Warehouses that ship mixed goods wrap standing pallets by hand. The work is slow and bends backs, and it leaves film tension to chance. Many of them have no room for a fixed machine, or hold loads that cannot be moved to one. They need a self-propelled pallet wrapping robot: a battery machine that an operator walks to the load and starts, and that then drives round the load by itself and wraps it from pallet to top. It must find its way with no floor markings, whatever the load's outline. It works indoors on dry, level concrete, often with people nearby, and charges from a mains socket. About 200 a year are wanted.

| Need | Target or limit |
|---|---|
| Film roll | 500 mm wide, 76 mm core, up to 250 mm across, 20 kg |
| Load height | up to 2.5 m from the floor |
| Grip on a EUR pallet (deck at 144 mm) | film at least 50 mm below the deck |
| Smallest load | 800 × 600 mm |
| Film stretch | at least 200 % |
| Travel in a closed lane | at least 60 m/min |
| Film from lowest to highest position | at most 35 s |
| Supply and motors | 24 V, 950 W in all |
| Running time per charge, all drives loaded | at least 1 h |
| Height | at most 3.5 m |
| Width when walked straight, roll fitted | at most 1.1 m |
| Free floor beside the load | 1.6 m |
| Mass | at most 500 kg |
| Slope without tipping, full roll at the top | 5° |
| Touching a person in an open lane | stops before any rigid part reaches them |
| Height for shipping, taken apart with hand tools | at most 1.3 m |

# The design

**What the load asks of the machine**

1. *Film travel.* The film's lower edge must reach 94 mm or less, and its upper edge 2.5 m. I let the 500 mm film run from 80 to 2,880 mm, a lift of 2,300 mm. The spare at the top lets film fold over the load's edge.

2. *Load cases.* Carriage and full roll are taken as 78 kg, so the lift holds 78 × 9.81 = 765 N. The other cases are a hard stop with the carriage up, a parted lift chain, a person in the way, and the corners of the smallest load.

**Following a load without a map**

3. *Steering by touch.* A steering motor with distance sensors would need a fourth drive, and traction, lift and film already use the 950 W. Instead a spring turns the front wheels toward the load, and a 400 mm pneumatic feeler wheel on the steering beam holds them off. The spring gives 44 N·m straight ahead. The wheel runs 506 mm ahead of the kingpin, so it presses with 44 / 0.506 = 87 N.

4. *Lock angle.* The steering turns 42° each way. With 726 mm between kingpin and rear axle, the turning centre lies 726 / sin 42° = 1,085 mm from the kingpin. The feeler's face then rounds a circle of 384 mm radius. Half the diagonal of an 800 × 600 mm load is 500 mm, so the wheel can stay on its corners.

5. *Drive at the rear.* A driven front wheel would put its motor and cables on the turning part and disturb the feeler's light steering. One transaxle with a differential drives two 250 mm rear wheels. At 3,000 / 33 = 91 rpm they run 71 m/min. The rated 17 N·m on each gives 2 × 17 / 0.125 = 272 N. Rolling drag at 3 % of 500 kg is 147 N, and film pull adds up to 45 N. A spring brake parks the robot, and a rear handle frees it for towing. With the carriage up a hard start could lift the front wheels, so the controller caps the motor at rated torque: 272 / 380 = 0.7 m/s², against 9.81 × tan 10° = 1.7 to tip. The start ramp is still to be set by test.

6. *Weight.* The roll hangs 344 mm behind the rear axle. Two 31 kg batteries lie 524 mm ahead of it to balance roll and carriage.

**Lifting film to 2.9 m**

7. *Mast.* A telescopic mast would be shorter, but the 3.5 m limit allows a fixed one that ends 3,170 mm above the floor. It is a folded shell of 3 mm S235, 230 × 220 mm, with two 30 mm square rails. Even with all the weight at the roll post, 300 mm behind the rails' middle, the rearward moment is 765 × 0.3 = 230 N·m. On about 1.1 × 10⁷ mm⁴ that bends the top back by some 0.4 mm.

8. *Chain, not screw.* A 20 mm screw 2.7 m long whirls near 280 rpm, yet with a 5 mm lead it would have to turn at 790 to lift in 35 s. An 08B chain on 21 teeth has no such limit. The 80:1 worm gives 18.75 rpm, or 83 mm/s, and is rated at 1,500 N against 765 N. The worm is self-locking, so the lift needs no brake.

9. *If the chain parts.* A sprung rocker tips into a toothed rack on the mast. I estimate 17 kN at the tooth after a fall of one 36 mm pitch, so rocker, pin and rack are S355: 250 MPa at most against 355, which a drop test must confirm. The rocker floats 1.2 mm on its 25 mm pin so that nothing clamps it.

10. *Mast foot.* A 2.5 m/s² stop gives 2.5 × (78 × 2.4 + 90 × 1.4) = 783 N·m. Bolt rows 237 mm apart take 3.3 kN per pair of M12 screws.

**Stretching the film before it reaches the load**

11. A braked roll would make the load itself pull the stretch, and light loads would shift. Two 80 mm rubber-covered rollers geared 64 to 20 run 3.2 to 1, which is 220 %. The motor gives 5.7 / 0.04 = 143 N at the fast roller and 75 m/min of film. A sprung dancer sets its speed. Three of the four film idlers sit on a gate that swings 80° for threading. The side shield folds in to 4 mm from the slow roller, because a straight one would leave 28 mm, where a finger fits. The finger-safety assessment is still to be done.

**People in the lane**

12. *Soft front.* A 6 mm polypropylene hoop curves round the front wheels. A push swings one or both of its steel shoes and forces a switch open. The stopping distance sets the speed: 0.1 s and then 2.5 m/s² give 38 mm from 15 m/min and 389 mm from 70 m/min. An open lane therefore gets 15 m/min in turns and 30 straight. Only a lane whose gate reports shut gets 70.

13. *Under the carriage.* A hanging plate with two switches stops lowering, and the carriage then rises off what it met. The plate reaches under the whole roll, which would otherwise overhang it by 79 mm and only lift off its hub. Pushed up 8 mm at the roll's outer edge, it tips on its far hangers and lifts the nearer switch 3 mm, enough to open it.

**Making 200 a year**

- Chassis, trolley and carriage: S235 plate, mostly 4 to 12 mm, laser cut, folded and MIG welded. This needs no dedicated tools and asks for flat blanks and plain bends.
- Kingpin, front axle, feeler arm, catch and carriage floor: S355.
- Hood, housing and doors: DC01 of 1.5 and 2 mm, folded or rolled.
- Pins, posts and hubs: turned. Guide rollers are PA6, roll hub and pivot bushes acetal.
- Bought: transaxle, gearmotors, wheels, bearings, chain, belts, batteries, switches, controllers and charger.

**Cables**

- The batteries feed a 63 A fuse, isolator and contactor in the left shoulder. Motor controllers and charger sit in the right one.
- Two carriage cables run in a 1,380 mm energy chain inside the mast.
- Cables that climb the mast are tied to combs in its front corners.
- The tiller's cable passes through the hollow kingpin.

**Assembly and service**

1. Weld the chassis, hook in the steering spring, and fit transaxle and rear wheels.
2. Fit kingpin housing, beam, feeler and bumper shoes.
3. Fit both electrics plates, then the housing over them.
4. Build the mast with lift, trolley and chain. Lower it into the housing's channel and fit four M12 screws.
5. Bolt on the carriage, then its motor, rollers, gate and trip plate.
6. Fit control box, batteries, hood, tiller and hoop.

Doors open on the electrics. An opening behind the control box and a nut under the mast cap serve the chain, with 26 mm of take-up. The body has fork pockets, to be used with the mast off, because mast and carriage weigh behind the rear pocket. A tongue folded down from the mast's foot reaches through the deck and bars that pocket while the mast stands. The 77 mm left beside it is too narrow for a fork of 80 mm or more.

**Check against the brief**

- Film roll: met; hub and cap fit the 76 mm core, the first idler lies 176 mm from the post where a 250 mm roll needs 125 + 15 = 140, and the lift's 78 kg include its 20.
- Load height: met, 2,880 mm.
- Pallet grip: to be tested. On the roll the film's edge comes 64 mm below the deck, but film narrows as it stretches. If it loses over 14 mm there, the carriage floor must carry roll and rollers lower, with the rollers' lower bearings moved up inside them to make room.
- Smallest load: to be tested. The feeler's circle fits; I estimate 55 mm between body and corner even at 600 × 600 mm.
- Any outline: missed. The feeler rides over steps of 25 mm, but an inside corner pushes straight back on a wheel 794 mm beside the kingpin and so steers it into the load. A device that turns the steering away is still to be designed, or the buyer must be asked whether boards may bridge such recesses.
- Stretch: geared for 220 %; the film's pull at that stretch must still be measured against the motor's rated torque.
- Closed-lane travel: 70 m/min straight. In turns not shown: on full lock 1.17² / 0.81 = 1.7 m/s² pulls sideways. Whether that tips the robot with the carriage up must be worked out; if so, the PLC must slow it there or weight must come down.
- Lift time: met, 2,300 / 83 = 28 s.
- Supply and motors: met, 24 V and 400 + 350 + 200 = 950 W.
- Running time: to be tested. With 60 % of 105 Ah usable at 55 A, it is 1.1 h.
- Charging: met, a mains inlet feeds the 100 to 240 V charger.
- Height: met, 3,170 mm.
- Width: met, 545 mm to the stowed feeler plus 387 mm to the roll = 932 mm.
- Free floor: 1,381 mm along a side; corners to be tested.
- Mass: estimated at 380 kg, perhaps 410; to be weighed.
- Slope: estimated to tip backward near 10°; to be tested.
- Contact: missed at the feeler, whose steel arm reaches out beside the hoop and has no switch, and at the film roll and the trip plate under it, which stand 55 mm further out than the hoop. The arm and the front of its wheel, and the carriage ahead of roll and plate, need soft safety edges. Once switched, these must still give more than the stop: 100 mm from 30 m/min, and more at the feeler on the outside of a turn. At the hoop, to be tested: in a turn I estimate 77 mm used of its 89.
- Shipping height: met, about 1.08 m at the tiller with mast and carriage off.

Trade-offs, of which I accept only the first:

- Round an ordinary pallet the steering is turned nearly all the time, so an open lane means 15 m/min.
- A released tiller lets the spring throw the steering on to its lock. A damper that brakes only this swing, not the way back, must slow it, tested so that the feeler still follows corners.

**Arm, roll and tiller can still hurt people**

The model below has neither the safety edges nor the damper nor the lower film yet. The first two hold up its release, the lower film only if its test fails. The start ramp's test, the catch's drop test, the finger-safety assessment, steering at inside corners and tipping in fast turns hold it up too.

design.py (build123d, millimetres) builds the pieces and their assembly, and ends with product, the parts list, where each made piece names the folder of its shop programs. Its other words: bodies: what moves as one, the first standing still; joins: how the copies of a body hold; joints: a tree, each at 0 in the pose drawn; stops: copies that meet at the end of a range; couples: gears, screws, belts and cables; followers: pushed along until they touch; rolls: how it runs on the floor; springs: their two ends; cables: drawn only; order: each copy with the way it comes from, and how far; show: about six seconds of the product at work; along: threaded on before the wire is fixed; carries: the load of its use; yearly: how many are made in a year; spec: the ratings, loads, sizes and flows of such a product; drives: what moves each axis; tools: tool points with their payload. Part 1 of 6:

FILE: design.py
"""Self-propelled pallet wrapping robot: x to its left, y to its rear, z up."""

from math import acos, asin, atan2, cos, degrees, dist, hypot, pi, radians, sin, sqrt, tan

from build123d import *


UP, DOWN, LEFT, RIGHT, BACK, FRONT = (0, 0, 1), (0, 0, -1), (1, 0, 0), (-1, 0, 0), (0, 1, 0), (0, -1, 0)
SIDES = (1, -1)
CLEAR = {3: 3.4, 4: 4.5, 5: 5.5, 6: 6.6, 8: 9, 10: 11, 12: 13.5}
NEST = 0.6  # room on each side of a folded piece that goes into another, for bend tolerance and powder
PITCH = {3: 0.5, 4: 0.7, 5: 0.8, 6: 1, 8: 1.25, 10: 1.5, 12: 1.75, 20: 2.5}
CLINCH = {3: 4.2, 4: 5.4, 5: 6.4, 6: 8.75}  # holes for self-clinching nuts
END_THREAD = 18  # depth of the M8 threads in the ends of axles and pins
FLATS = {4: 7, 5: 8, 6: 10, 8: 13, 10: 16, 12: 18, 20: 30}


def at(x, y, z, way=UP):
    """A place whose z axis points the given way: a screw's head looks that way."""
    return Plane((x, y, z), x_dir=BACK if abs(way[0]) > 0.9 else LEFT, z_dir=way).location


def polar(centre, radius, angle):
    return centre[0] + radius * cos(radians(angle)), centre[1] + radius * sin(radians(angle))


def between(a, b, flat):
    """The place of a spring from a to b, whose loops lie square to flat."""
    along = (Vector(b) - Vector(a)).normalized()
    return Plane(a, x_dir=Vector(flat).cross(along), z_dir=along).location


# Chassis
HALF = 340  # half the width, and the radius of the nose
NOSE_Y, SEAM_Y, REAR_Y = -490, -320, 112
DECK, PLATE, STRIP = 295, 6, 4
UNDER, INNER = DECK - PLATE, HALF - PLATE
LOWER, SILL = 218, 35  # undersides of the lower deck and the side plates
LOWER_T, BULKHEAD_T = 12, 8
RAIL, RAIL_Y = 175, -645  # top and front end of the side plates' horns
FORK_Y, FORK_FLOOR, FORK_WEB_Y = (-312, -182), 235, -650
RIM_ANGLE = 62
AXLE_Y, REAR_R, REAR_WIDE, REAR_X, ARCH = -19, 125, 52, 287, 135
HANGER_X, HANGER_Z, HANGER_T = 235, 162, 6
AXLE_BOLTS = [at(s * HANGER_X, AXLE_Y + y, HANGER_Z - 12, DOWN) for s in SIDES for y in (-42, 42)]
REAR_WHEELS = [at(s * REAR_X, AXLE_Y, REAR_R, (s, 0, 0)) for s in SIDES]
MOTOR_Y, MOTOR_Z = AXLE_Y - 95, REAR_R + 10  # the transaxle's motor
RELEASE, RELEASE_SWING = Pos(-182, MOTOR_Y, MOTOR_Z + 51), 8  # the brake's hand release
HANDLE_D, HANDLE_FROM, HANDLE_L, HANDLE_R, HANDLE_GRIP = 8, 10, 232, 12, 30
TRIP_BARREL, TRIP_REACH, TRIP_BODY, TRIP_STROKE = 30, 46, 34, 12  # safety switch M12 x 1
HEEL_L, HEEL_T = 80, 8  # the lever's heel forces a switch open within its first 2 degrees
RELEASE_SWITCH = RELEASE * at(-HEEL_T / 2 - TRIP_REACH, -HEEL_L, 0, RIGHT)
DECK_WAY, SMALL_WAY, MAST_WAY_D, WALL_WAY, LEAD_WAY = 40, 20, 30, 25, 16  # holes for grommets
DECK_WAYS = [Pos(s * 266, -140, DECK) for s in SIDES]
BULKHEAD_WAYS = [at(s * 262, NOSE_Y, 150, FRONT) for s in SIDES]

KING_Y, LOCK = -745, 42
STEER = Pos(0, KING_Y, 0) * Rot(0, 0, -LOCK)
BEAM_W, BEAM_H, BEAM_T, BEAM_Z, TAIL = 80, 100, 6, 70, 240
BEAM_TOP, PAD_T = BEAM_Z + BEAM_H, 12
FRONT_R, FRONT_WIDE, FRONT_X, FRONT_SEAT = 100, 46, 119, 37
FRONT_WHEELS = [STEER * at(s * FRONT_X, 0, FRONT_R, (s, 0, 0)) for s in SIDES]
KING_SEAT, KING_D, KING_FLANGE, KING_PCD, TAPER_W = LOWER - 10, 70, 110, 90, 17
KING_BOLTS = [at(*polar((0, KING_Y), KING_PCD / 2, a), KING_SEAT, DOWN) for a in (45, 135, 225, 315)]
KING_BEARINGS = [at(0, KING_Y, KING_SEAT + TAPER_W, DOWN), at(0, KING_Y, DECK - TAPER_W)]
SEAL_T = 0.3
SPRING_POST, ANCHOR, HOOK_Z, POST_BAR, POST_NECK = (-98, -17), (-130, 45), 208, 18, 12
STEER_SPRING, SPRING_LEG = (4.5, 38, 57), 330  # wire, outside, coils: 25 N m on the right lock, 44 straight ahead, 87 N on the load
STEER_HOOKS = [(STEER * Pos(*SPRING_POST, HOOK_Z)).position, Vector(*ANCHOR, HOOK_Z)]
STOP_Z, STOP_T = 110, 8
VANE_R, VANE_W, VANE_GAP, PROX_H = 225, 56, 4, 22  # a vane on the beam's tail passes under two switches
STEER_SWITCHES = [Pos(0, KING_Y, LOWER) * Rot(0, 0, -turn) * at(0, VANE_R, 0, DOWN) for turn in (0, LOCK + 7)]  # within 9 degrees of straight, and within 2 of the right lock: the smallest load's corners steer it 2.5 off
PROX_SCREWS, PROX_SLOT = [Pos(x, 0, PROX_H - 5) for x in (-13, 13)], 5

# Tiller, about its pin
PIVOT_V, PIVOT_Z, LEAN, CRANK, TILT = -200, 95, 3, 28, 50
TILLER = STEER * Pos(0, PIVOT_V, PIVOT_Z) * Rot(-LEAN, 0, 0)
TUBE_W, TUBE_D, TUBE_T, TUBE_Y = 60, 40, 3, -45
TUBE_FOOT, KNEE, TILLER_TOP, GRIP_AT = 42, 556, 486, 464
UPPER = TILLER * Pos(0, TUBE_Y, KNEE) * Rot(-CRANK, 0, 0)
FOOT_X, FOOT_T, FOOT_LIP, FOOT_TOP, NOSE_T = 47.5, 6, 28, 178, 10
FOOT_Y = TUBE_Y - TUBE_D / 2 - FOOT_T
NUT_BAR_T, CAP_T = 8, 3
TILLER_BOLTS = [at(0, FOOT_Y, z, FRONT) for z in (88, 124, 160)]
BEAM_NOSE = PIVOT_V + (TUBE_Y + TUBE_D / 2) / cos(radians(LEAN)) + (BEAM_TOP - PIVOT_Z) * tan(radians(LEAN))
TONGUE = PIVOT_Z + FOOT_Y * sin(radians(TILT - LEAN)) + FOOT_LIP * cos(radians(TILT - LEAN))
FOOT_STUDS, BEAM_STUDS, STUD_X, LOOP_X = [(-4, 48), (-4, 26)], [(-81, 148), (-81, 91)], 61.5, 56.5
TILLER_SPRINGS = [(2.5, 15, 40), (2.5, 15, 35)]  # upper and lower: 25 N m at full tilt, against 21 N m of weight
TILLER_HOOKS = [((TILLER * Pos(s * LOOP_X, *a)).position, (STEER * Pos(s * LOOP_X, *b)).position) for s in SIDES for a, b in zip(FOOT_STUDS, BEAM_STUDS)]
TILLER_BUTTONS = [at(x, 0, TILLER_TOP + CAP_T) for x in (-13, 13)]
TILLER_SENSOR, NOSE_WAY, BEAM_WAY = Pos(0, BEAM_NOSE + 1.5, BEAM_TOP), at(0, BEAM_NOSE, 118, FRONT), Pos(0, -160, BEAM_TOP)
SENSOR_W, SENSOR_L = 18, 36
SENSOR_SCREWS = [Pos(0, y, SENSOR_W) for y in (17, 29)]
GRIP_D, GRIP_T, GRIP_OUT, GRIP_R, GRIP_BEND, GRIP_END = 22, 2, 105, 50, 170, 44
GRIP_WAY = polar((0, 0), 1, -GRIP_BEND)
GRIP_TIP = polar(polar((GRIP_OUT, -GRIP_R), GRIP_R, 90 - GRIP_BEND), GRIP_END, -GRIP_BEND)
GRIPS = [UPPER * Rot(0, 0, turn) * Pos(TUBE_W / 2, 0, GRIP_AT) for turn in (0, 180)]
GRIP_PLUGS = [grip * at(GRIP_TIP[0], 0, GRIP_TIP[1], (GRIP_WAY[0], 0, GRIP_WAY[1])) for grip in GRIPS]

ARM_Z, ARM_T, ARM_W = BEAM_TOP + PAD_T, 12, 62
KNUCKLE, SWING, FOLDED = (-482, -77), 530, 149
UNFOLD = 85  # the wheel then runs 794 beside the kingpin and 506 ahead: it rides over steps of 25 mm, and keeps the body 55 off the corners of the smallest load
STOW = 136
ARM_PATH = [(0, 99), (-180, 99), (-419, -88), KNUCKLE]
PAD_W, ARM_ROOT, ARM_EDGE = 72, (34, 186), 18  # the arm's foot lies along the beam's pad, and takes the feeler's swing when the steering meets its lock
ARM_BOLTS = [at(s * (PAD_W / 2 - ARM_EDGE), y, BEAM_TOP - BEAM_T, DOWN) for s in SIDES for y in (ARM_ROOT[0] + ARM_EDGE, ARM_ROOT[1] - ARM_EDGE)]
FOLD = STEER * Pos(*KNUCKLE, 0) * Rot(0, 0, FOLDED)
BOSS, BOSS_BORE, BOSS_Z, SWING_Z = 40, 23, (195.5, 305.5), 282
KNUCKLE_TOP = BOSS_Z[1] + 2.1
SWING_TUBE = (30, 40, 3)
FEELER_R, FEELER_RIM, FEELER_TYRE, FEELER_HUB = 200, 102, 100, 85
FEELER_Z, FEELER_DROP, SLEEVE_Z = 150, 75, (255, 315)
LUG_Z, LUG_W, INDEX_R = (BOSS_Z[0], BOSS_Z[0] + 12), BOSS, 45
FOLD_LIFT, GATE_LIFT = 12, 8
FOLD_INDEX, GATE_INDEX = (20, 12, FOLD_LIFT), (12, 6, GATE_LIFT)  # thread, pin and stroke of the index plungers
FOLD_CLEAR = degrees(asin((LUG_W + 13) / 2 / INDEX_R))  # the lug's side meets an M8 head
FOLD_STOPS = [Pos(*polar(KNUCKLE, INDEX_R, FOLDED + 90 + turn), ARM_Z + ARM_T) for turn in (-FOLD_CLEAR, STOW + FOLD_CLEAR)]
FEELER_WHEEL = FOLD * Pos(SWING, 0, FEELER_Z)

# Bumper: a push anywhere on the hoop swings one or both of its legs outward, and the shoe of that leg forces its switch open
HOOP_X, HOOP_T, HOOP_Z, HOOP_H, HOOP_END, HOOP_BEND_Y = 332, 6, 76, 88, -625, -690
HOOP_R, HOOP_ANGLE, HOOP_FLAT = 1200, 16, 8
SHOE_Y, SHOE_Z, SHOE_H, SHOE_END, SHOE_BOSS, WEB_Z = -616, 88, 74, 240, 20, 103
SHOE_AT, BUMP = (HOOP_X - HOOP_T - STRIP - SHOE_BOSS / 2, -638), 5  # its pivot, and its swing in degrees; the switch opens at 2
SHOE_FACE, PIVOT_LUG_Z = SHOE_Y - STRIP, SHOE_Z - SHOE_H / 2 - 1
SHOE_PIVOTS = [Pos(s * SHOE_AT[0], SHOE_AT[1], PIVOT_LUG_Z) for s in SIDES]
PIVOT_SCREW, PIVOT_HOLE, SUNK_HEAD = 5, 6, 11.2  # ISO 10642, flush with the rail top, which the feeler's arm sweeps over
ROD_X, ROD_STEP, WASHER_T = 284, 12, 1.6
SPRING_D, SPRING_WIRE, SPRING_COILS, SPRING_FREE, SPRING_FITTED = 16, 1.2, 5, 35, 22  # 17 N; with the switch, 12 to 36 N on the hoop
HOOP_SCREWS = [at(s * HOOP_X, -662, SHOE_Z + z, (s, 0, 0)) for s in SIDES for z in (-19, 19)]
BUMPER_ENDS = [Pos(0, 0, SHOE_Z), Pos(0, 0, SHOE_Z) * Rot(0, 180, 0)]
SWITCH_X, SWITCH_Y, SWITCH_STROKE = 252, -643, 6
SWITCH_HOLES = [Pos(x, y) for x in (-15, 15) for y in (-7, 7)]
BUMPER_SWITCHES = [Pos(s * SWITCH_X, SWITCH_Y, RAIL - STRIP) for s in SIDES]
SWITCH_SCREWS = [switch * hole * Pos(0, 0, STRIP) for switch, inner in zip(BUMPER_SWITCHES, (SWITCH_HOLES[:2], SWITCH_HOLES[2:])) for hole in inner]
SWITCH_PLUNGER = at(0, 0, -52, BACK)

# Hood and housing share one sloping roof
SLOPE, ROOF_Z, CHANNEL, TRAY_Z, CHANNEL_Y = 8, 685, 135, 631, -607
ROOF = Plane((0, SEAM_Y, ROOF_Z), x_dir=LEFT, z_dir=(0, -sin(radians(SLOPE)), cos(radians(SLOPE))))
SKIN, WALL, WALL_X, WALL_Y = 1.5, 2, 320, SEAM_Y + 2


def roof(y):
    return ROOF_Z + (y - SEAM_Y) * tan(radians(SLOPE))


ROOF_LINE = [(WALL_Y, roof(WALL_Y)), (70, roof(70)), (REAR_Y, 702)]
TAB_HOLE = 28
HOOD_SCREWS = [at(s * HALF, -412, DECK + TAB_HOLE, (s, 0, 0)) for s in SIDES] + [at(0, NOSE_Y - HALF, DECK + TAB_HOLE, FRONT)]
HOOD_TABS = [Pos(s * (HALF - SKIN), -412, DECK) * Rot(0, 0, s * 90) for s in SIDES] + [Pos(0, NOSE_Y - HALF + SKIN + 0.25, DECK)]
HOOD_PULLS, PULL_CUT = [at(s * HALF, -403, 485, (s, 0, 0)) for s in SIDES], (100, 36)
WALL_SCREWS = [at(x, WALL_Y - 16, DECK + WALL) for x in (-250, 250)]
WALL_COVER = at(0, WALL_Y, 562, FRONT)
WALL_COVER_SCREWS = [Pos(x, y, WALL) for x in (-125, 125) for y in (-45, 45)]
SHOULDER_SCREWS = [at(s * x, 95, UNDER, DOWN) for s in SIDES for x in (180, 270)]
GROMMETS = [at(s * 235, WALL_Y, 560, FRONT) for s in SIDES]
CROSS_WAY, MAST_WAY = (-250, 490), (-62, 490)  # cable ways through the shoulders
INLET = at(-230, REAR_Y, 420, BACK)  # the charger's mains inlet
INLET_SCREWS = [INLET * Pos(x, 0, 3) for x in (-20, 20)]
RECEIVER, RECEIVER_SPIGOT = at(-230, REAR_Y, 560, BACK), 14  # outside the steel, for its aerial
RECEIVER_SCREWS = [RECEIVER * Pos(0, s * 47, 3) for s in SIDES]
LEDGE_Y = -250  # the tray lies on two ledges, and comes off for the lift motor
LEDGES = [Pos(s * (CHANNEL - 10), LEDGE_Y, TRAY_Z - WALL) for s in SIDES]
LEDGE_HOLE = Pos(0, -40, WALL)
TRAY_SCREWS = [ledge * LEDGE_HOLE for ledge in LEDGES]
ISOLATOR = ROOF.location * Pos(222, 138, 0)
ISOLATOR_SCREWS = [Pos(x, y, 4) for x in (-24, 24) for y in (-24, 24)]
LATCH_Y, LATCH_Z, LATCH_SCREWS, DOOR_SWING = -250, 469, (26, 56), 110
LATCHES = [Plane((s * HALF, LATCH_Y, LATCH_Z), x_dir=(0, s, 0), z_dir=(s, 0, 0)).location for s in SIDES]
CAM_DEPTH, CAM_T = HALF - WALL_X + WALL, 3
HINGE_X, HINGE_R = WALL_X + 1, 6
HINGE_PINS = [Pos(s * HINGE_X, REAR_Y + HINGE_R, z) * Rot(0, 0, -90 - 45 * s) for s in SIDES for z in (370, 630)]
HINGE_SOCKETS = [pin * Rot(0, 0, turn) for pin, turn in zip(HINGE_PINS, (90, 90, -90, -90))]

# Batteries
CELL_W, CELL_L, CELL_H, CELL_Y, POLE, LID_H = 173, 330, 220, -543, 135, 28
BATTERIES = [Pos(s * CELL_W / 2, CELL_Y, DECK) * Rot(0, 0, 90 - 90 * s) for s in SIDES]
FOAM, STRAP_T = 4, 3  # strips of 6 mm foam, squeezed by a third, take up the batteries' tolerance
STRAP_X = CELL_W + FOAM
CELL_ENDS = [Pos(0, CELL_Y + s * (CELL_L / 2 + FOAM), DECK) * Rot(0, 0, 90 - 90 * s) for s in SIDES]
STRAP_SCREWS = [at(s * (STRAP_X + 25), CELL_Y, DECK + STRAP_T) for s in SIDES]

# Mast
MAST_X, MAST_Y, MAST_T, MAST_TOP, CHAMFER, BASE = 115, -108, 3, 3170, 24, DECK + 8
MAST_IN, MAST_BEND = MAST_X - MAST_T, 6
MAST_LINE = [(MAST_X, REAR_Y), (MAST_X, MAST_Y + CHAMFER), (MAST_X - CHAMFER, MAST_Y), (CHAMFER - MAST_X, MAST_Y), (-MAST_X, MAST_Y + CHAMFER), (-MAST_X, REAR_Y)]
MAST_BOLTS = [at(s * x, y, z, way) for x, y, z, way in ((104, -160, BASE, UP), (88, 77, UNDER, DOWN)) for s in SIDES]  # front pair from above, with the tray off; rear pair from under the deck
STAY_Y, STAY_T = (-185, 40), 8
FORK_BAR_X, FORK_BAR_Y, FORK_BAR_Z = 100, -235, 240  # half width, front and tip of the foot's tongue, which bars the rear fork pocket
GUIDE, GUIDE_T, GUIDE_MID, GUIDE_TOP = 30, 2, 25, 2985  # square rails
STRIP_SCREWS = [at(s * MAST_X, 96, z, (s, 0, 0)) for s in SIDES for z in (325, *[1106 + 400 * k for k in (0, 2, 3, 4, 5)])]  # the lowest is reached through the door
CAP_SCREWS = [at(s * MAST_X, y, MAST_TOP - 19, (s, 0, 0)) for s in SIDES for y in (-44, 30)] + [at(s * 50, MAST_Y, MAST_TOP - 19, FRONT) for s in SIDES]
HEAD_SCREWS = [at(s * MAST_X, 50, z, (s, 0, 0)) for s in SIDES for z in (3004, 3057)]
MAST_WAYS = [at(s * MAST_X, MAST_WAY[0] + 6, MAST_WAY[1], (s, 0, 0)) for s in SIDES]
COMB_Z, COMB_AT, COMB_T = (900, 1740, 2500), (98, -76), 8  # cable combs in both front corners
SERVICE = at(MAST_X, -32, 1540, LEFT)  # a hand's way to the chain's link, behind the control box
HATCH = at(MAST_X, 4, 2873, LEFT)
HATCH_SCREWS = [HATCH * Pos(0, z, WALL) for z in (-54, 54)]
BEACON = at(-MAST_X, -20, 3118, RIGHT)
BEACON_SCREWS = [BEACON * at(x, 0, -MAST_T, DOWN) for x in (-22, 22)]

# Lift
LIFT, DROP = 2230, 70  # up and down from where it stands; at the foot the film's edge lies 64 mm below a EUR pallet's deck
CHAIN_Y, CHAIN_W, CHAIN_H, SPROCKET_TEETH = -65, 17, 11.8, 21
CHAIN_PITCH, CHAIN_LINKS = 12.7, 428  # ISO 08B-1
CHAIN_R = CHAIN_PITCH / 2 / sin(pi / SPROCKET_TEETH)
DRIVE_Z, HEAD_Z, HEAD_T = 385, 3100, 8
IDLER_Z = DRIVE_Z + (CHAIN_LINKS - SPROCKET_TEETH) * CHAIN_PITCH / 2
GUARD_Y = CHAIN_Y + 12
GUARD_SCREWS = [Pos(s * 35, GUARD_Y + 18, BASE + WALL) for s in SIDES]
GEAR_SCREWS = [at(x, MAST_Y + MAST_T, DRIVE_Z + z, BACK) for x in (-30, 30) for z in (-30, 30)]
YOKE_W, YOKE_H, YOKE_T, YOKE_Z = 50, 150, 5, IDLER_Z + 15  # it hangs on a bolt; the nut on top of the head bracket, under the cap, takes it up by 26
YOKE_GUIDE = Pos(0, CHAIN_Y + YOKE_W / 2 + 1, HEAD_Z - HEAD_T)
TROLLEY_X, TROLLEY_Y, TROLLEY_Z, TROLLEY_T = 66, (-32, 98), (395, 745), 8
BAR_Y = TROLLEY_Y[0] - TROLLEY_T
ROLLER_D, ROLLER_SEAT, ROLLER_PLAY, NECK_W = 50, 88, 0.8, 50
SIDE_PLAY, SHIM = 1.2, 2  # shims moved from one side of its bearing to the other set each roller to the mast as welded
TROLLEY_AXLES = [(GUIDE_MID + s * (GUIDE + ROLLER_D + ROLLER_PLAY) / 2, z) for s in SIDES for z in (430, 710)]
GUIDE_ROLLERS = [at(s * ROLLER_SEAT, y, z, (s, 0, 0)) for s in SIDES for y, z in TROLLEY_AXLES]
LINK_Z, LUG_X, LUG_T = 686, CHAIN_R + 8.9, 1.6  # ISO 606 K2 attachment: platform 8.9 above the pins, holes of 4.3 at 25.4 x 12.7
LINK_SCREWS = [at(LUG_X + TROLLEY_T, CHAIN_Y + s * CHAIN_PITCH, LINK_Z + k * CHAIN_PITCH / 2, LEFT) for s in SIDES for k in SIDES]
LIMIT_H, FLAG_Z, RUN_ON = 22, (610, 660), 8
LIMITS = [at(MAST_IN, BAR_Y - 18, z, RIGHT) for z in (FLAG_Z[0] - DROP + RUN_ON, FLAG_Z[1] + LIFT - RUN_ON)]
LIMIT_STUDS = [place * Pos(0, y, -MAST_T) for place in LIMITS for y in (-15, 15)]
BUFFER_H = TROLLEY_Z[0] - DROP - BASE
STOP_BAR_Z = TROLLEY_Z[1] + LIFT + BUFFER_H
BUFFERS = [at(s * (TROLLEY_X + TROLLEY_T / 2), GUIDE_MID, z, way) for z, way in ((BASE, UP), (STOP_BAR_Z, DOWN)) for s in SIDES]

# Fall catch: the chain holds one end of a rocker up; once it slackens, a spring tips the other end into a rack and forces a switch open
ROCKER, CATCH_SWING = Plane((-50, BAR_Y - 3, 655), x_dir=LEFT, z_dir=FRONT).location, 12
ROCKER_L, ROCKER_LOW, ANCHOR_Z = LUG_X - ROCKER.position.X, -16, (LINK_Z - 14, LINK_Z + 14)
# Carriage and roll, 78 kg, fall one pitch: 17 kN on pawl and tooth (250 MPa at most), 25 kN on the pin (150 MPa), all in S355
CATCH_D, CATCH_BOSS, CATCH_COLLAR, CATCH_FLOAT = 25, 28, 2.5, 1.2  # the rocker floats between the pin's collar and a circlip, so nothing can clamp it
CATCH_PIN, CIRCLIP_Z = at(ROCKER.position.X, BAR_Y, ROCKER.position.Z, FRONT), CATCH_COLLAR + TROLLEY_T + CATCH_FLOAT
CATCH_STOP_H = 20
CATCH_STOPS = [Pos(LUG_X, BAR_Y, z) for z in (ANCHOR_Z[1], (ROCKER * Rot(0, 0, -CATCH_SWING) * Pos(ROCKER_L + TROLLEY_T, ROCKER_LOW)).position.Z - CATCH_STOP_H)]
SLEEVE_D, LONG_SLEEVE, SHORT_SLEEVE = 10, 25, 12  # spacers on the screws that springs are hooked to
CATCH_POSTS = [at(3, BAR_Y - 3 - TROLLEY_T, 657, FRONT), at(3, BAR_Y, 565, FRONT)]
CATCH_HOOKS = [(post.position.X, BAR_Y - 20.5, post.position.Z) for post in CATCH_POSTS]
RACK_Z, RACK_PITCH, RACK_TEETH, RACK_ROOT, RACK_TIP = 506.5, 36, 22, 11, 21
RACKS = [Pos(-MAST_IN, ROCKER.position.Y, RACK_Z + k * RACK_TEETH * RACK_PITCH) for k in range(3)]
SLACK_SWITCH = at(-20, BAR_Y - 10, ROCKER.position.Z + ROCKER_LOW - TRIP_REACH, DOWN)

# Energy chain: it hangs in a trough on the mast's front wall, from half height to the trolley
TRACK_Y, TRACK_X, TRACK_W, TRACK_T, TRACK_WALL = -91, (-70, 30), 24, 20, 3
TRACK_Z, TRACK_L, TRACK_TAB, TRACK_LINK = (1680, 590), 1380, 35, 20  # fixed and moving end, and the length between them
TRACK_R, TRACK_FOOT = (TRACK_X[1] - TRACK_X[0]) / 2, 560  # bend radius, and where the moving end's bracket leaves the trolley's bar
TRACK_LOOP = (sum(TRACK_Z) + pi * TRACK_R - TRACK_L) / 2  # the middle of the loop
TRACK_FACES = [x - TRACK_T / 2 for x in TRACK_X]
TRACK_ENDS = [Pos(x, TRACK_Y, z) for x, z in zip(TRACK_X, TRACK_Z)]
TRACK_SCREWS = [end * at(TRACK_WALL - TRACK_T / 2, 0, rise, LEFT) for end in TRACK_ENDS for rise in (10, 24)]
BAR_WAY = at(28, BAR_Y, 612, FRONT)

# The film runs from the roll round the gate's first idler, the slow roller (148 degrees), the second idler, the fast roller (154 degrees), the dancer and the third idler.
BACK_Y, BACK_T, FLOOR_Z, TOP_Z, FLOOR_T = 128, 4, 134, 674, 8
ROOF_PLATE_Z = TOP_Z - FLOOR_T
COVER_X, COVER_Y, COVER_Z = (-250, 90), (222, 430), 740
CARRIAGE_BOLTS = [at(0, BACK_Y + BACK_T, z, BACK) for z in (418, 525, 585, 642)]
FEED_WAY_Z, BACK_X, SHIELD_Y = 470, 82, (186, 300)
POST, POST_D, POST_TOP, CAP_Z, HUB_Z = (262, 325), 22, 536, 470, (FLOOR_Z + 3, 218)
EAR_X, EAR_Y, EAR_R = 308, (265, 405), 25  # the floor plate's ear under the roll
FLOOR_LINE = [(120, COVER_Y[1]), (-175, COVER_Y[1]), (-175, 330), (-246, 290), (-246, 254), (-88, 210), (-88, BACK_Y - 6), (88, BACK_Y - 6), (150, EAR_Y[0])]
SOCKET_D, SOCKET_TOP, POST_FOOT = 40, HUB_Z[1] - 6, FLOOR_Z + 28
FILM_Z, FILM_W, STRETCH_D, CORE_D, CORE_T, SHAFT_D = 150, 500, 80, 70, 2, 20
STRETCH_Z, STRETCH_L, HUB_BOSS = FILM_Z - 5, FILM_W + 10, 30
SLOW, FAST, FEED, FEED_SLOT = (30, 344), (-93, 344), (-31.5, 265), 4  # the motor slides to tension its belt
TEETH_FEED, TEETH_FAST, TEETH_SLOW, PULLEY_H = 40, 20, 64, 18  # HTD 5M: 3.2 to 1, or 220 % of stretch
BELT_W, BELT_T = 15, 1.14  # the motor's rated torque pulls 180 N
PULLEY_Z, SHAFT_Z = TOP_Z + 23, FLOOR_Z - FLOOR_T - 24
TENSIONER, TENSIONER_D, TENSIONER_W, TENSIONER_SLOT = (-50, 368), 32, 15.9, 8  # on the back of the stretch belt's slack run
TENSIONER_Z = PULLEY_Z + 1.5 * PULLEY_H - TENSIONER_W / 2
FLANGE_UNITS = [at(*p, z, way) for p in (SLOW, FAST) for z, way in ((TOP_Z, UP), (FLOOR_Z - FLOOR_T, DOWN))]
UNIT_SCREWS = [place * Pos(0, y, 11) for place in FLANGE_UNITS for y in (-35.5, 35.5)]
KEY_W, KEY_L, KEY_SEAT, PIN_D, PILLAR_D = 5, 25, 4.5, 4, 12
CROSS_PINS = (STRETCH_Z - 5, STRETCH_Z + STRETCH_L + 5)
FEED_SCREWS = [at(FEED[0] + x, FEED[1] + y, TOP_Z) for x in (-33, 33) for y in (-33, 33)]
FRAME_Z, FRAME_T, PIVOT_TUBE = (FLOOR_Z + 5, ROOF_PLATE_Z - 5), 5, (30, 1.5)
IDLER_Z0, IDLER_L = FRAME_Z[0] + FRAME_T, FRAME_Z[1] - FRAME_Z[0] - 2 * FRAME_T
GATE_AT, GATE_SWING, GATE_IDLERS, GATE_LOCK = (-150, 399), 80, [(236, -76), (117, -55), (-55, 10)], (205, 8)
GATE_EDGE, TAIL_EDGE, GATE_BACK = -12, -4, 24
RAMP_X, RAMP_W, RAMP_L, RAMP_ANGLE = 50.5, 16, 20, 20  # lifts the gate's pin on to the floor plate
DANCER_AT, DANCER_SWING, DANCER_ARM, DANCER_STOP, DANCER_LOBE = (-228, 272), 30, 80, 45, 75
DANCER_SPRING = (2.2, 15, 25)  # 15 to 45 N of film force
GATE, DANCER = Pos(*GATE_AT, 0), Pos(*DANCER_AT, 0) * Rot(0, 0, -DANCER_SWING / 2)
GATE_STOPS = [GATE * Pos(158, GATE_EDGE - 6.5, FLOOR_Z), GATE * Rot(0, 0, GATE_SWING) * Pos(-45, TAIL_EDGE - 6.5, FLOOR_Z)]  # the arm meets an M8 head
IDLERS = [GATE * Pos(*p, IDLER_Z0) for p in GATE_IDLERS] + [DANCER * Pos(DANCER_ARM, 0, IDLER_Z0)]
DANCER_HOOKS = [(*polar(DANCER_AT, DANCER_STOP, DANCER_LOBE - DANCER_SWING / 2), TOP_Z + 9), (-136, 292, TOP_Z + 9)]
DANCER_POSTS = [Pos(*hook[:2], z) for hook, z in zip(DANCER_HOOKS, (FRAME_Z[1], TOP_Z))]
DANCER_SENSOR = Pos(DANCER_AT[0] + 26, DANCER_AT[1] - 11, TOP_Z)
GATE_SENSOR = GATE * Pos(*GATE_LOCK, TOP_Z)
COVER_SCREWS = [at(COVER_X[1], 245, TOP_Z + 14, LEFT), at(COVER_X[0], 345, TOP_Z + 14, RIGHT), at(-105, COVER_Y[1], TOP_Z + 14, BACK)]
PHOTOCELL, JUNCTION = Pos(-92, 175, TOP_Z), at(0, BACK_Y + BACK_T, FEED_WAY_Z, BACK)
PHOTOCELL_SCREWS = [PHOTOCELL * Pos(0, y, 3) for y in (-32, 32)]
JUNCTION_SCREWS = [JUNCTION * Pos(x, 0, 3) for x in (-47, 47)]
TRIP_Z, TRIP_T, TRIP_STEP_X, TRIP_STEP, ROLL_R = 85, 3, 165, 22, 125  # the trip plate hangs under the floor plate, its ramp and the gate's tail, and steps up under the roll
HANGERS = [Pos(x, y, TRIP_Z + TRIP_T) for x, y in ((55, 150), (128, 402), (-140, 328), (-120, 235))]
HANGER_D, HANGER_L = 10, FLOOR_Z - TRIP_Z - TRIP_T
TRIP_SWITCHES = [Pos(x, y, FLOOR_Z) for x, y in ((60, 280), (-62, 272))]
CARRIAGE_WAY = (56, 242)

# Control box, seen from the left: x to the rear, y up
BOX_W, BOX_H, BOX_D, BOX_NEST = 238, 440, 95.5, 0.3  # the short flanges of its back spring by this much and no more
BOX = at(MAST_X, 14, 1497, LEFT)
PANEL = BOX * Pos(0, 0, BOX_D + SKIN)
SCREEN, SCREEN_CUT = Pos(0, 71, 0), (138, 192)  # 7 inch panel cut-out
START, STOP, KEY = Pos(-52, -124, 0), Pos(52, -124, 0), Pos(66, -65, 0)
RESET = at(BOX_W / 2, -160, 50, LEFT)  # in the box's rear wall
PANEL_STUDS = [Pos(x, y, 0) for x in (-100, 100) for y in (-190, 190)]
SCREEN_SCREWS = [SCREEN * at(x, y, -SKIN, DOWN) for x in (-68, 68) for y in (-95, 95)]
BACK_SCREWS = [Pos(x, y, WALL) for x in (-74, 54) for y in (-170, 170)]
BOX_SCREWS = [at(x, s * BOX_H / 2, 17, (0, s, 0)) for s in SIDES for x in (-80, 80)]
BOX_WAY = Pos(-70, -90, 0)

# Electrics plates, each seen from its door: x along the robot, y up
LEFT_PLATE = Plane((167, -100, DECK), x_dir=BACK, z_dir=LEFT).location
RIGHT_PLATE = Plane((-167, -100, DECK), x_dir=FRONT, z_dir=RIGHT).location
EARTH = Pos(-150, 60, 0)
EARTH_STUDS = [RIGHT_PLATE * EARTH, INLET * at(-55, 0, -WALL, DOWN)]  # one for the charger's plate and the chassis, one for the housing
PLATE_WAYS = [[Pos((plate.inverse() * Pos(0, *way)).position.X, way[1] - DECK) for way in (CROSS_WAY, MAST_WAY)] for plate in (LEFT_PLATE, RIGHT_PLATE)]
PLATE_SCREWS = [at(x, WALL, 17, BACK) for x in (-168, 168)]
DIN_RAIL, BOARD = Pos(0, 285, 0), Pos(75, 105, 8)
BOARD_SIZE, BOARD_HOLES = (100, 70), [(x, y) for x in (-45, 45) for y in (-30, 30)]
PLUG_AT = {"drive": (-36, 26), "brake": (-19, 26), "alarm": (-3, 26), "beacon": (14, 26), "supply": (31, 26), "stop loop": (-26, -26)}
MODULES = {"plc": (-75, 120), "stop relay": (-1, 22.5), "carriage relay": (23, 22.5), "converter": (56, 40), "terminals": (108, 60), "speed monitor": (151, 22.5), "gyro": (-148, 22.5)}  # middle and width on the rail
CONTACTOR, FUSE, BRANCH_FUSES = Pos(-115, 105, 0), Pos(-36, 105, 0), Pos(3, 105, 0)
TRACTION, LIFT_DRIVER, FEED_DRIVER, CHARGER = Pos(90, 290, 0), Pos(-42, 290, 0), Pos(-125, 290, 0), Pos(0, 95, 0)
LUGS = {"contactor": 45, "fuse": 55, "traction": 60, "driver": 55, "charger": 62}  # from a unit's middle to its two screws
LEFT_SCREWS = [place * Pos(0, s * LUGS[unit], 3) for place, unit in ((CONTACTOR, "contactor"), (FUSE, "fuse"), (BRANCH_FUSES, "fuse")) for s in SIDES]
RIGHT_SCREWS = [place * Pos(0, s * LUGS[unit], 3) for place, unit in ((TRACTION, "traction"), (LIFT_DRIVER, "driver"), (FEED_DRIVER, "driver"), (CHARGER, "charger")) for s in SIDES]
RAIL_L = 356
RAIL_SCREWS = [DIN_RAIL * Pos(s * (RAIL_L / 2 - 9), 0, 1) for s in SIDES]


# Shared features


def shifted(path, t):
    """The path moved t to its left."""
    ways = [atan2(b[1] - a[1], b[0] - a[0]) for a, b in zip(path, path[1:])]
    moved = []
    for (x, y), a, b in zip(path, ways[:1] + ways, ways + ways[-1:]):
        reach = t / (1 + cos(b - a))
        moved.append((x - reach * (sin(a) + sin(b)), y + reach * (cos(a) + cos(b))))
    return moved


def folded(path, t, r):
    """Section of a folded sheet: one face follows the path, the metal lies t to its left, r is the inside radius."""
    other = shifted(path, t)
    with BuildSketch() as section:
        Polygon(*path, *other[::-1], align=None)
        for a, b, c, facing in zip(path, path[1:], path[2:], other[1:]):
            left = (b[0] - a[0]) * (c[1] - b[1]) > (b[1] - a[1]) * (c[0] - b[0])
            for corner, radius in ((facing, r), (b, r + t)) if left else ((b, r), (facing, r + t)):
                fillet(section.vertices().sort_by_distance((*corner, 0))[0], radius)
    return upright(section.sketch)


def upright(sketch):
    face = sketch.face()
    return Sketch([face if face.normal_at().Z > 0 else -face])


def outline(*corners, r=0):
    """A polygon with its corners rounded by r."""
    with BuildSketch() as shape:
        Polygon(*corners, align=None)
        if r:
            fillet(shape.vertices(), r)
    return upright(shape.sketch)


def span(x0, x1, y0, y1, r=0):
    return outline((x0, y0), (x1, y0), (x1, y1), (x0, y1), r=r)


def block(x0, x1, y0, y1, z0, z1, mode=Mode.ADD):
    with Locations(((x0 + x1) / 2, (y0 + y1) / 2, (z0 + z1) / 2)):
        Box(abs(x1 - x0), abs(y1 - y0), abs(z1 - z0), mode=mode)


def rod(d, z0, z1, place=Pos(), mode=Mode.ADD):
    with Locations(place * Pos(0, 0, (z0 + z1) / 2)):
        Cylinder(d / 2, abs(z1 - z0), mode=mode)


def holes(d, depth, *places):
    """Holes that reach depth to both sides of each place."""
    with Locations(*places):
        Hole(d / 2, depth)


def slots(d, play, *places):
    """Slots along y through a plate, for a screw that is to be set."""
    for place in places:
        with BuildSketch(place) as slot:
            SlotOverall(d + play, d, rotation=90)
        extrude(slot.sketch, 10, both=True, mode=Mode.SUBTRACT)


def turned(*corners, place=Pos(), mode=Mode.ADD):
    """Revolves a profile of (radius, z) about the z axis of the place."""
    revolve(place * Plane.XZ.location * outline(*corners), Axis(place), mode=mode)


def tapped(d, depth, place):
    """A blind tapped hole down from the place, with its tap drill and point."""
    core, bottom = round(d - PITCH[d] + 0.01, 1) / 2, depth + 3 * PITCH[d]
    turned((0, 0), (d / 2, 0), (d / 2, -depth), (core, -depth), (core, -bottom), (0, -bottom - core * tan(radians(31))), place=place, mode=Mode.SUBTRACT)


def flange(a, b, way, t, r, high, wider=(0, 0)):
    """A square flange whose outer corner runs from a to b, with the base on its left; wider: how far it reaches past its bend."""
    along = (Vector(b) - Vector(a)).normalized()
    across = Plane(a, x_dir=Vector(way).cross(along), z_dir=along)
    extrude(across * folded([(0, high), (0, 0), (r + t + 0.5, 0)], t, r), dist(a, b))
    if any(wider):
        extrude(across.offset(-wider[0]) * span(0, t, r + t, high), dist(a, b) + sum(wider))


def pan(plane, corners, t, r, high, gap=0):
    """A tray on the plane, flanged all round; its corners run anticlockwise, and are shut unless a gap is given."""
    ring = [corners[-1], *corners, *corners[:2]]
    inner = shifted(ring, r + t)[1:-1]
    extrude(plane * outline(*inner[:-1]), t)
    for a, b, p, q in zip(ring[1:], ring[2:], inner, inner[1:]):
        along = (Vector(b) - Vector(a)).normalized()
        start, end = (Vector(p) - Vector(a)).dot(along), (Vector(b) - Vector(q)).dot(along)
        ends = [tuple(plane.from_local_coords(v)) for v in (Vector(a) + along * (start + gap), Vector(b) - along * (end + gap))]
        flange(*ends, plane.z_dir, t, r, high, [0 if gap else back * r / (r + t) - 0.2 for back in (start, end)])


def tube_section(w, h, wall):
    """Cold-formed hollow section."""
    with BuildSketch() as section:
        RectangleRounded(w, h, 2 * wall)
        RectangleRounded(w - 2 * wall, h - 2 * wall, wall, mode=Mode.SUBTRACT)
    return section.sketch


def nose(radius, to_y):
    """The round-nosed plan of deck and hood."""
    with BuildSketch() as plan:
        with BuildLine():
            ThreePointArc((-radius, NOSE_Y), (0, NOSE_Y - radius), (radius, NOSE_Y))
            if to_y > NOSE_Y:
                Polyline((radius, NOSE_Y), (radius, to_y), (-radius, to_y), (-radius, NOSE_Y))
            else:
                Line((radius, NOSE_Y), (-radius, NOSE_Y))
        make_face()
    return upright(plan.sketch)


def loop(r0, r1, length):
    """The area inside a belt round two wheels, the second one length along x."""
    slant = degrees(acos((r0 - r1) / length))
    a, b, c, d = polar((0, 0), r0, slant), polar((0, 0), r0, -slant), polar((length, 0), r1, -slant), polar((length, 0), r1, slant)
    with BuildSketch() as area:
        with BuildLine():
            ThreePointArc(a, (-r0, 0), b)
            Line(b, c)
            ThreePointArc(c, (length + r1, 0), d)
            Line(d, a)
        make_face()
    return upright(area.sketch)


def wrapped(*wheels):
    """The area inside a belt round wheels of (centre, radius), taken anticlockwise; one with a negative radius lies outside it."""
    pairs = list(zip(wheels, wheels[1:] + wheels[:1]))
    ways = [degrees(atan2(b[1] - a[1], b[0] - a[0]) - acos((r - s) / dist(a, b))) for (a, r), (b, s) in pairs]
    with BuildSketch() as area:
        with BuildLine():
            for ((a, r), (b, s)), on, off in zip(pairs, ways[-1:] + ways, ways):
                middle = on + (off - on) % 360 / 2 - 180 * (r < 0)
                ThreePointArc(polar(a, r, on), polar(a, r, middle), polar(a, r, off))
                Line(polar(a, r, off), polar(b, s, off))
        make_face()
    return upright(area.sketch)


# Chassis: one MIG weldment


def make_deck():
    with BuildPart() as deck:
        extrude(Plane.XY.offset(UNDER) * nose(HALF, REAR_Y), PLATE)
        holes(KING_D + 1, 10, Pos(0, KING_Y, DECK))
        holes(CLEAR[12], 20, *MAST_BOLTS)
        holes(CLEAR[6], 10, *SHOULDER_SCREWS)
        holes(6, 10, *WALL_SCREWS, *STRAP_SCREWS, *[plate * screw for plate in (LEFT_PLATE, RIGHT_PLATE) for screw in PLATE_SCREWS])
        holes(DECK_WAY, 10, *DECK_WAYS)
        holes(POST_BAR + 0.2, 10, Pos(*ANCHOR, DECK))
        extrude(Plane.XY.offset(UNDER) * span(-FORK_BAR_X - 2, FORK_BAR_X + 2, FORK_BAR_Y - 2, FORK_BAR_Y + 18, 4), PLATE, mode=Mode.SUBTRACT)  # the way of the mast foot's tongue
    return deck.part


def make_lower_deck():
    with BuildPart() as deck:
        extrude(Plane.XY.offset(LOWER) * nose(HALF, NOSE_Y), LOWER_T)
        holes(KING_D + 1, 20, Pos(0, KING_Y, LOWER))
        holes(8, 30, *KING_BOLTS)
        holes(4, 30, *[switch * screw for switch in STEER_SWITCHES for screw in PROX_SCREWS])
    return deck.part


def make_rim():
    with BuildPart() as rim:
        with BuildSketch(Plane.XZ.rotated((0, 0, -90 - RIM_ANGLE))):
            add(span(HALF - PLATE, HALF, LOWER + LOWER_T, UNDER))
        revolve(axis=Axis.Z, revolution_arc=2 * RIM_ANGLE)
    return rim.part


def make_fork_web():
    reach = int(sqrt(INNER ** 2 - (NOSE_Y - FORK_WEB_Y + PLATE) ** 2) * 2) / 2
    with BuildPart() as web:
        extrude(Plane.XZ * span(-reach, reach, LOWER + LOWER_T, UNDER), PLATE)
    return web.part


def make_side_plate():
    with BuildPart() as side:
        with BuildSketch(Plane.YZ):
            with BuildLine():
                Polyline((AXLE_Y - ARCH, REAR_R), (AXLE_Y - ARCH, SILL), (RAIL_Y, SILL), (RAIL_Y, RAIL), (NOSE_Y, RAIL), (NOSE_Y, UNDER),
                         (REAR_Y, UNDER), (REAR_Y, REAR_R + ARCH), (AXLE_Y, REAR_R + ARCH))
                RadiusArc((AXLE_Y - ARCH, REAR_R), (AXLE_Y, REAR_R + ARCH), ARCH)
            make_face()
            add(span(*FORK_Y, FORK_FLOOR, DECK, STRIP), mode=Mode.SUBTRACT)
        extrude(amount=PLATE, dir=LEFT)
    return side.part


def make_bulkhead():
    with BuildPart() as bulkhead:
        extrude(Plane.XZ * span(-INNER, INNER, SILL, UNDER), BULKHEAD_T)
        holes(SMALL_WAY, 10, *[Pos(0, -NOSE_Y) * way for way in BULKHEAD_WAYS])
        extrude(Plane.XZ * span(-120, -76, 174, LOWER - 2, 6), BULKHEAD_T, mode=Mode.SUBTRACT)  # the steering spring's way
    return bulkhead.part


def make_rear_plate():  # the ends of its slot stop the brake's handle
    x, y, z = RELEASE.position
    far = x + (REAR_Y - y) * tan(radians(RELEASE_SWING)) + HANDLE_D / 2 / cos(radians(RELEASE_SWING))
    with BuildPart() as plate:
        extrude(Plane.XZ * span(-280, 280, 100, UNDER), STRIP)
        extrude(Plane.XZ * span(x - HANDLE_D / 2, far, z - 6, z + 6), STRIP, mode=Mode.SUBTRACT)
        holes(40, 10, at(ANCHOR[0], 0, HOOK_Z + 8, FRONT))  # for the puller that hooks the steering spring on
    return plate.part


def make_release_handle():  # frees the brake, so that the robot can be pulled by its tiller
    with BuildPart() as handle:
        with BuildLine(Plane.YZ):
            Line((HANDLE_FROM, 0), (HANDLE_FROM + HANDLE_L, 0))
            knee = CenterArc((HANDLE_FROM + HANDLE_L, -HANDLE_R), HANDLE_R, 90, -90)
            PolarLine(knee @ 1, HANDLE_GRIP, direction=knee % 1)
        with BuildSketch(Plane.XZ.offset(-HANDLE_FROM)):
            Circle(HANDLE_D / 2)
        sweep()
    return handle.part


def make_release_tab():  # hangs under the fork channel and carries the brake lever's switch
    with BuildPart() as tab:
        extrude(span(-28, 14, RELEASE.position.Z - FORK_FLOOR + STRIP, 14), -PLATE)
        Hole(6)
    return tab.part


def make_fork_channel():
    with BuildPart() as channel:
        section = folded([(FORK_Y[1], UNDER), (FORK_Y[1], FORK_FLOOR), (FORK_Y[0], FORK_FLOOR), (FORK_Y[0], UNDER)], STRIP, STRIP)
        extrude(Plane.YZ * section, INNER, both=True)
    return channel.part


def make_axle_hanger():
    with BuildPart() as hanger:
        extrude(Plane.YZ * folded([(-95, UNDER), (-95, HANGER_Z), (95, HANGER_Z), (95, UNDER)], HANGER_T, 8), 35, both=True)
        holes(CLEAR[10], 30, *[Pos(-HANGER_X, -AXLE_Y, 0) * bolt for bolt in AXLE_BOLTS[:2]])
    return hanger.part


def rail_top(side):
    k = SIDES.index(side)
    with BuildPart() as top:
        corners = [(290, NOSE_Y), (290, -625), (216, -625), (216, -660), (INNER, -660), (INNER, NOSE_Y)]
        extrude(outline(*[(side * x, y) for x, y in corners]), STRIP)
        slots(CLEAR[4], 4, *[Pos(0, 0, -RAIL) * screw for screw in SWITCH_SCREWS[2 * k:2 * k + 2]])
        with Locations((side * SHOE_AT[0], SHOE_AT[1], STRIP)):
            CounterSinkHole(PIVOT_HOLE / 2, SUNK_HEAD / 2, counter_sink_angle=90)
    return top.part


def make_rail_top_left():
    return rail_top(1)


def make_rail_top_right():
    return rail_top(-1)


def make_stop_lug():
    """The beam's tail meets its slanted edge on full lock."""
    near, far = [(STEER * Pos(BEAM_W / 2, v)).position for v in (TAIL - 23, TAIL + 4)]
    with BuildPart() as lug:
        extrude(outline((near.X, near.Y), (200, -630), (265, NOSE_Y), (215, NOSE_Y), (far.X, far.Y)), STOP_T / 2, both=True)
    return lug.part

def make_bumper_guide():  # carries the rod
    face = SHOE_Y + WASHER_T
    with BuildPart() as guide:
        extrude(folded([(ROD_X - 14, face), (INNER, face), (INNER, face + 30)], STRIP, STRIP), 20, both=True)
        holes(CLEAR[6], 10, at(ROD_X, face, 0, FRONT))
    return guide.part


def make_pivot_lug():  # reaches round the hoop's end to the foot of the shoe's pin
    x, y = SHOE_AT
    with BuildPart() as lug:
        extrude(outline((INNER, -590), (INNER, SHOE_FACE), (x + 11, SHOE_FACE), (x + 11, y - 11), (x - 11, y - 11), (x - 11, -610), (x + 3, -590)), PLATE / 2, both=True)
        holes(CLEAR[6], 10, Pos(x, y))
    return lug.part


def make_hood_tab():
    with BuildPart() as tab:
        extrude(Plane.XZ * span(-12, 12, 0, TAB_HOLE + 12), -PLATE)
        holes(6, 10, at(0, 0, TAB_HOLE, FRONT))
    return tab.part


def make_battery_stop():
    with BuildPart() as stop:
        extrude(Plane.XZ * span(-120, 120, 0, 20), -STRIP)
    return stop.part


def make_battery_strap():
    top, toe = DECK + CELL_H + FOAM, STRAP_X + 40
    with BuildPart() as strap:
        path = [(-toe, DECK), (-STRAP_X, DECK), (-STRAP_X, top), (STRAP_X, top), (STRAP_X, DECK), (toe, DECK)]
        extrude(Plane.XZ.offset(-CELL_Y) * folded(path, STRAP_T, STRAP_T), 20, both=True)
        holes(CLEAR[6], 10, *STRAP_SCREWS)
    return strap.part


# Steering


def make_kingpin_housing():  # seats for two 32006 taper bearings
    high, body, rim, seat = DECK - KING_SEAT, KING_D / 2, KING_FLANGE / 2, 54.96 / 2
    with BuildPart() as housing:
        turned((28, 0), (rim - 1, 0), (rim, 1), (rim, 10), (body, 10), (body, high - 1), (body - 1, high), (28, high), (seat, high - 0.5),
               (seat, high - TAPER_W), (24, high - TAPER_W), (24, TAPER_W), (seat, TAPER_W), (seat, 0.5))
        with PolarLocations(KING_PCD / 2, 4, 45):
            Hole(CLEAR[8] / 2)
    return housing.part


def make_kingpin():  # hollow for the tiller's cable
    seat, top = KING_SEAT - SEAL_T - ARM_Z, DECK - ARM_Z
    with BuildPart() as pin:
        turned((6, -PAD_T), (14, -PAD_T), (14.9, 1 - PAD_T), (14.9, 0), (24, 0), (24, 12), (19, 17), (19, seat), (14.99, seat), (14.99, top - 2), (14, top - 1),
               (8, top - 1), (8, top + 4), (10, top + 4), (10, top + 28), (8, top + 30), (6, top + 30))
    return pin.part


def spring_post(reach):
    """The steering spring's loop lies in its groove, on z = 0."""
    bar, neck = POST_BAR / 2 - 0.05, POST_NECK / 2
    with BuildPart() as post:
        turned((0, -reach), (bar - 1, -reach), (bar, 1 - reach), (bar, -2.5), (neck, -2.5), (neck, 2.5), (bar, 2.5), (bar, 4.5), (bar - 0.5, 5), (0, 5))
    return post.part


def make_beam_post():
    return spring_post(HOOK_Z - BEAM_TOP)


def make_anchor_post():  # hangs from the deck
    return spring_post(DECK - HOOK_Z)


def make_beam():
    with BuildPart() as beam:
        extrude(Plane.XZ.offset(-TAIL) * Pos(0, BEAM_Z + BEAM_H / 2) * tube_section(BEAM_W, BEAM_H, BEAM_T), TAIL - BEAM_NOSE - NOSE_T)
        holes(25, 50, at(0, 0, FRONT_R, LEFT))
        holes(14, 50, at(0, PIVOT_V, PIVOT_Z, LEFT))
        holes(6, 50, *[at(0, *stud, LEFT) for stud in BEAM_STUDS])
        holes(3, SENSOR_W + 10, *[TILLER_SENSOR * screw for screw in SENSOR_SCREWS])
        holes(LEAD_WAY, 10, BEAM_WAY)
        holes(13, 10, Pos(0, 0, BEAM_TOP))
        holes(CLEAR[10], 10, *ARM_BOLTS)
        holes(19, 10, *[bolt * Pos(0, 0, BEAM_H - BEAM_T) for bolt in ARM_BOLTS])
    return beam.part


def make_beam_pad():  # its ear carries the spring's post
    with BuildPart() as pad:
        ear, side = SPRING_POST[0] - 18, PAD_W / 2
        extrude(Plane.XY.offset(BEAM_TOP) * outline((side, -45), (side, ARM_ROOT[1]), (-side, ARM_ROOT[1]), (-side, 30), (ear, SPRING_POST[1] + 20), (ear, -45), r=6), PAD_T)
        holes(30.2, 20, Pos(0, 0, BEAM_TOP))
        holes(POST_BAR + 0.2, 20, Pos(*SPRING_POST, BEAM_TOP))
        holes(CLEAR[10], 20, *ARM_BOLTS)
    return pad.part


def make_beam_nose():
    """The upright tiller stands against its top edge."""
    with BuildPart() as plate:
        extrude(Plane.XZ.offset(-BEAM_NOSE) * span(-BEAM_W / 2, BEAM_W / 2, TONGUE - NOSE_T, BEAM_TOP), -NOSE_T)
        holes(LEAD_WAY, 20, NOSE_WAY)
    return plate.part


def make_beam_tongue():  # the tiller lies on it when pulled down
    with BuildPart() as plate:
        extrude(Plane.XY.offset(TONGUE) * span(-38, 38, -274, BEAM_NOSE), -NOSE_T)
    return plate.part


def make_steering_vane():
    with BuildPart() as vane:
        extrude(Plane.XZ * span(-VANE_W / 2, VANE_W / 2, BEAM_TOP, LOWER - PROX_H - VANE_GAP), NOSE_T / 2, both=True)
    return vane.part


def make_front_axle():
    end = FRONT_X + FRONT_SEAT - 0.3  # the end screws clamp the inner rings and their spacer
    with BuildPart() as axle:
        half = [(12.45, FRONT_X), (9.99, FRONT_X), (9.99, end - 1), (9, end), (0, end)]
        turned(*[(r, -z) for r, z in half[::-1]], *half)
        for s in SIDES:
            tapped(8, END_THREAD, at(0, 0, s * end, (0, 0, s)))
    return axle.part


# Tiller


def make_tiller_foot():
    with BuildPart() as foot:
        extrude(Plane.XZ.offset(-FOOT_Y) * span(FOOT_T - FOOT_X, FOOT_X - FOOT_T, FOOT_LIP, FOOT_TOP), -FOOT_T)
        holes(CLEAR[8], 10, *TILLER_BOLTS)
    return foot.part


def make_tiller_cheek():
    with BuildPart() as cheek:
        extrude(Plane.YZ * outline((FOOT_Y, -34), (32, -34), (32, 72), (-25, FOOT_TOP), (FOOT_Y, FOOT_TOP), r=3), FOOT_T / 2, both=True)
        holes(12, 10, at(0, 0, 0, LEFT))
        holes(6, 10, *[at(0, *stud, LEFT) for stud in FOOT_STUDS])
    return cheek.part


def make_tiller_stem():
    with BuildPart() as stem:
        extrude(Pos(0, TUBE_Y, TUBE_FOOT) * tube_section(TUBE_W, TUBE_D, TUBE_T), KNEE)
        split(bisect_by=Plane(Pos(0, TUBE_Y, KNEE) * Rot(-CRANK / 2, 0, 0)), keep=Keep.BOTTOM)
        holes(CLEAR[8], 10, *TILLER_BOLTS)
    return stem.part


def make_nut_bar():  # lies inside the stem
    with BuildPart() as bar:
        extrude(Plane.XZ.offset(-FOOT_Y - FOOT_T - TUBE_T) * span(-15, 15, 72, 176, 3), -NUT_BAR_T)
        holes(8, 20, *TILLER_BOLTS)
    return bar.part


def make_tiller_neck():
    with BuildPart() as neck:
        extrude(Pos(0, 0, TILLER_TOP) * tube_section(TUBE_W, TUBE_D, TUBE_T), -TILLER_TOP - 20)
        split(bisect_by=Plane(Rot(CRANK / 2, 0, 0)), keep=Keep.TOP)
    return neck.part


def make_tiller_cap():
    with BuildPart() as cap:
        extrude(Pos(0, 0, TILLER_TOP) * span(-TUBE_W / 2, TUBE_W / 2, -TUBE_D / 2, TUBE_D / 2, 2 * TUBE_T), CAP_T)
        holes(16, 10, *TILLER_BUTTONS)
    return cap.part


def make_grip():
    with BuildPart() as grip:
        with BuildLine(Plane.XZ):
            bar = Line((0, 0), (GRIP_OUT, 0))
            hook = CenterArc((GRIP_OUT, -GRIP_R), GRIP_R, 90, -GRIP_BEND)
            PolarLine(hook @ 1, GRIP_END, direction=hook % 1)
        with BuildSketch(Plane.YZ):
            Circle(GRIP_D / 2)
            Circle(GRIP_D / 2 - GRIP_T, mode=Mode.SUBTRACT)
        sweep()
    return grip.part


def make_tiller_pin():
    with BuildPart() as pin:
        turned((0, -FOOT_X - 15), (3.8, -FOOT_X - 15), (5, -FOOT_X - 13.8), (5, -FOOT_X - 2.5), (3.8, -FOOT_X - 2.5), (3.8, -FOOT_X), (5.97, -FOOT_X), (5.97, FOOT_X),
               (9, FOOT_X), (9, FOOT_X + 4), (8, FOOT_X + 5), (0, FOOT_X + 5))
    return pin.part
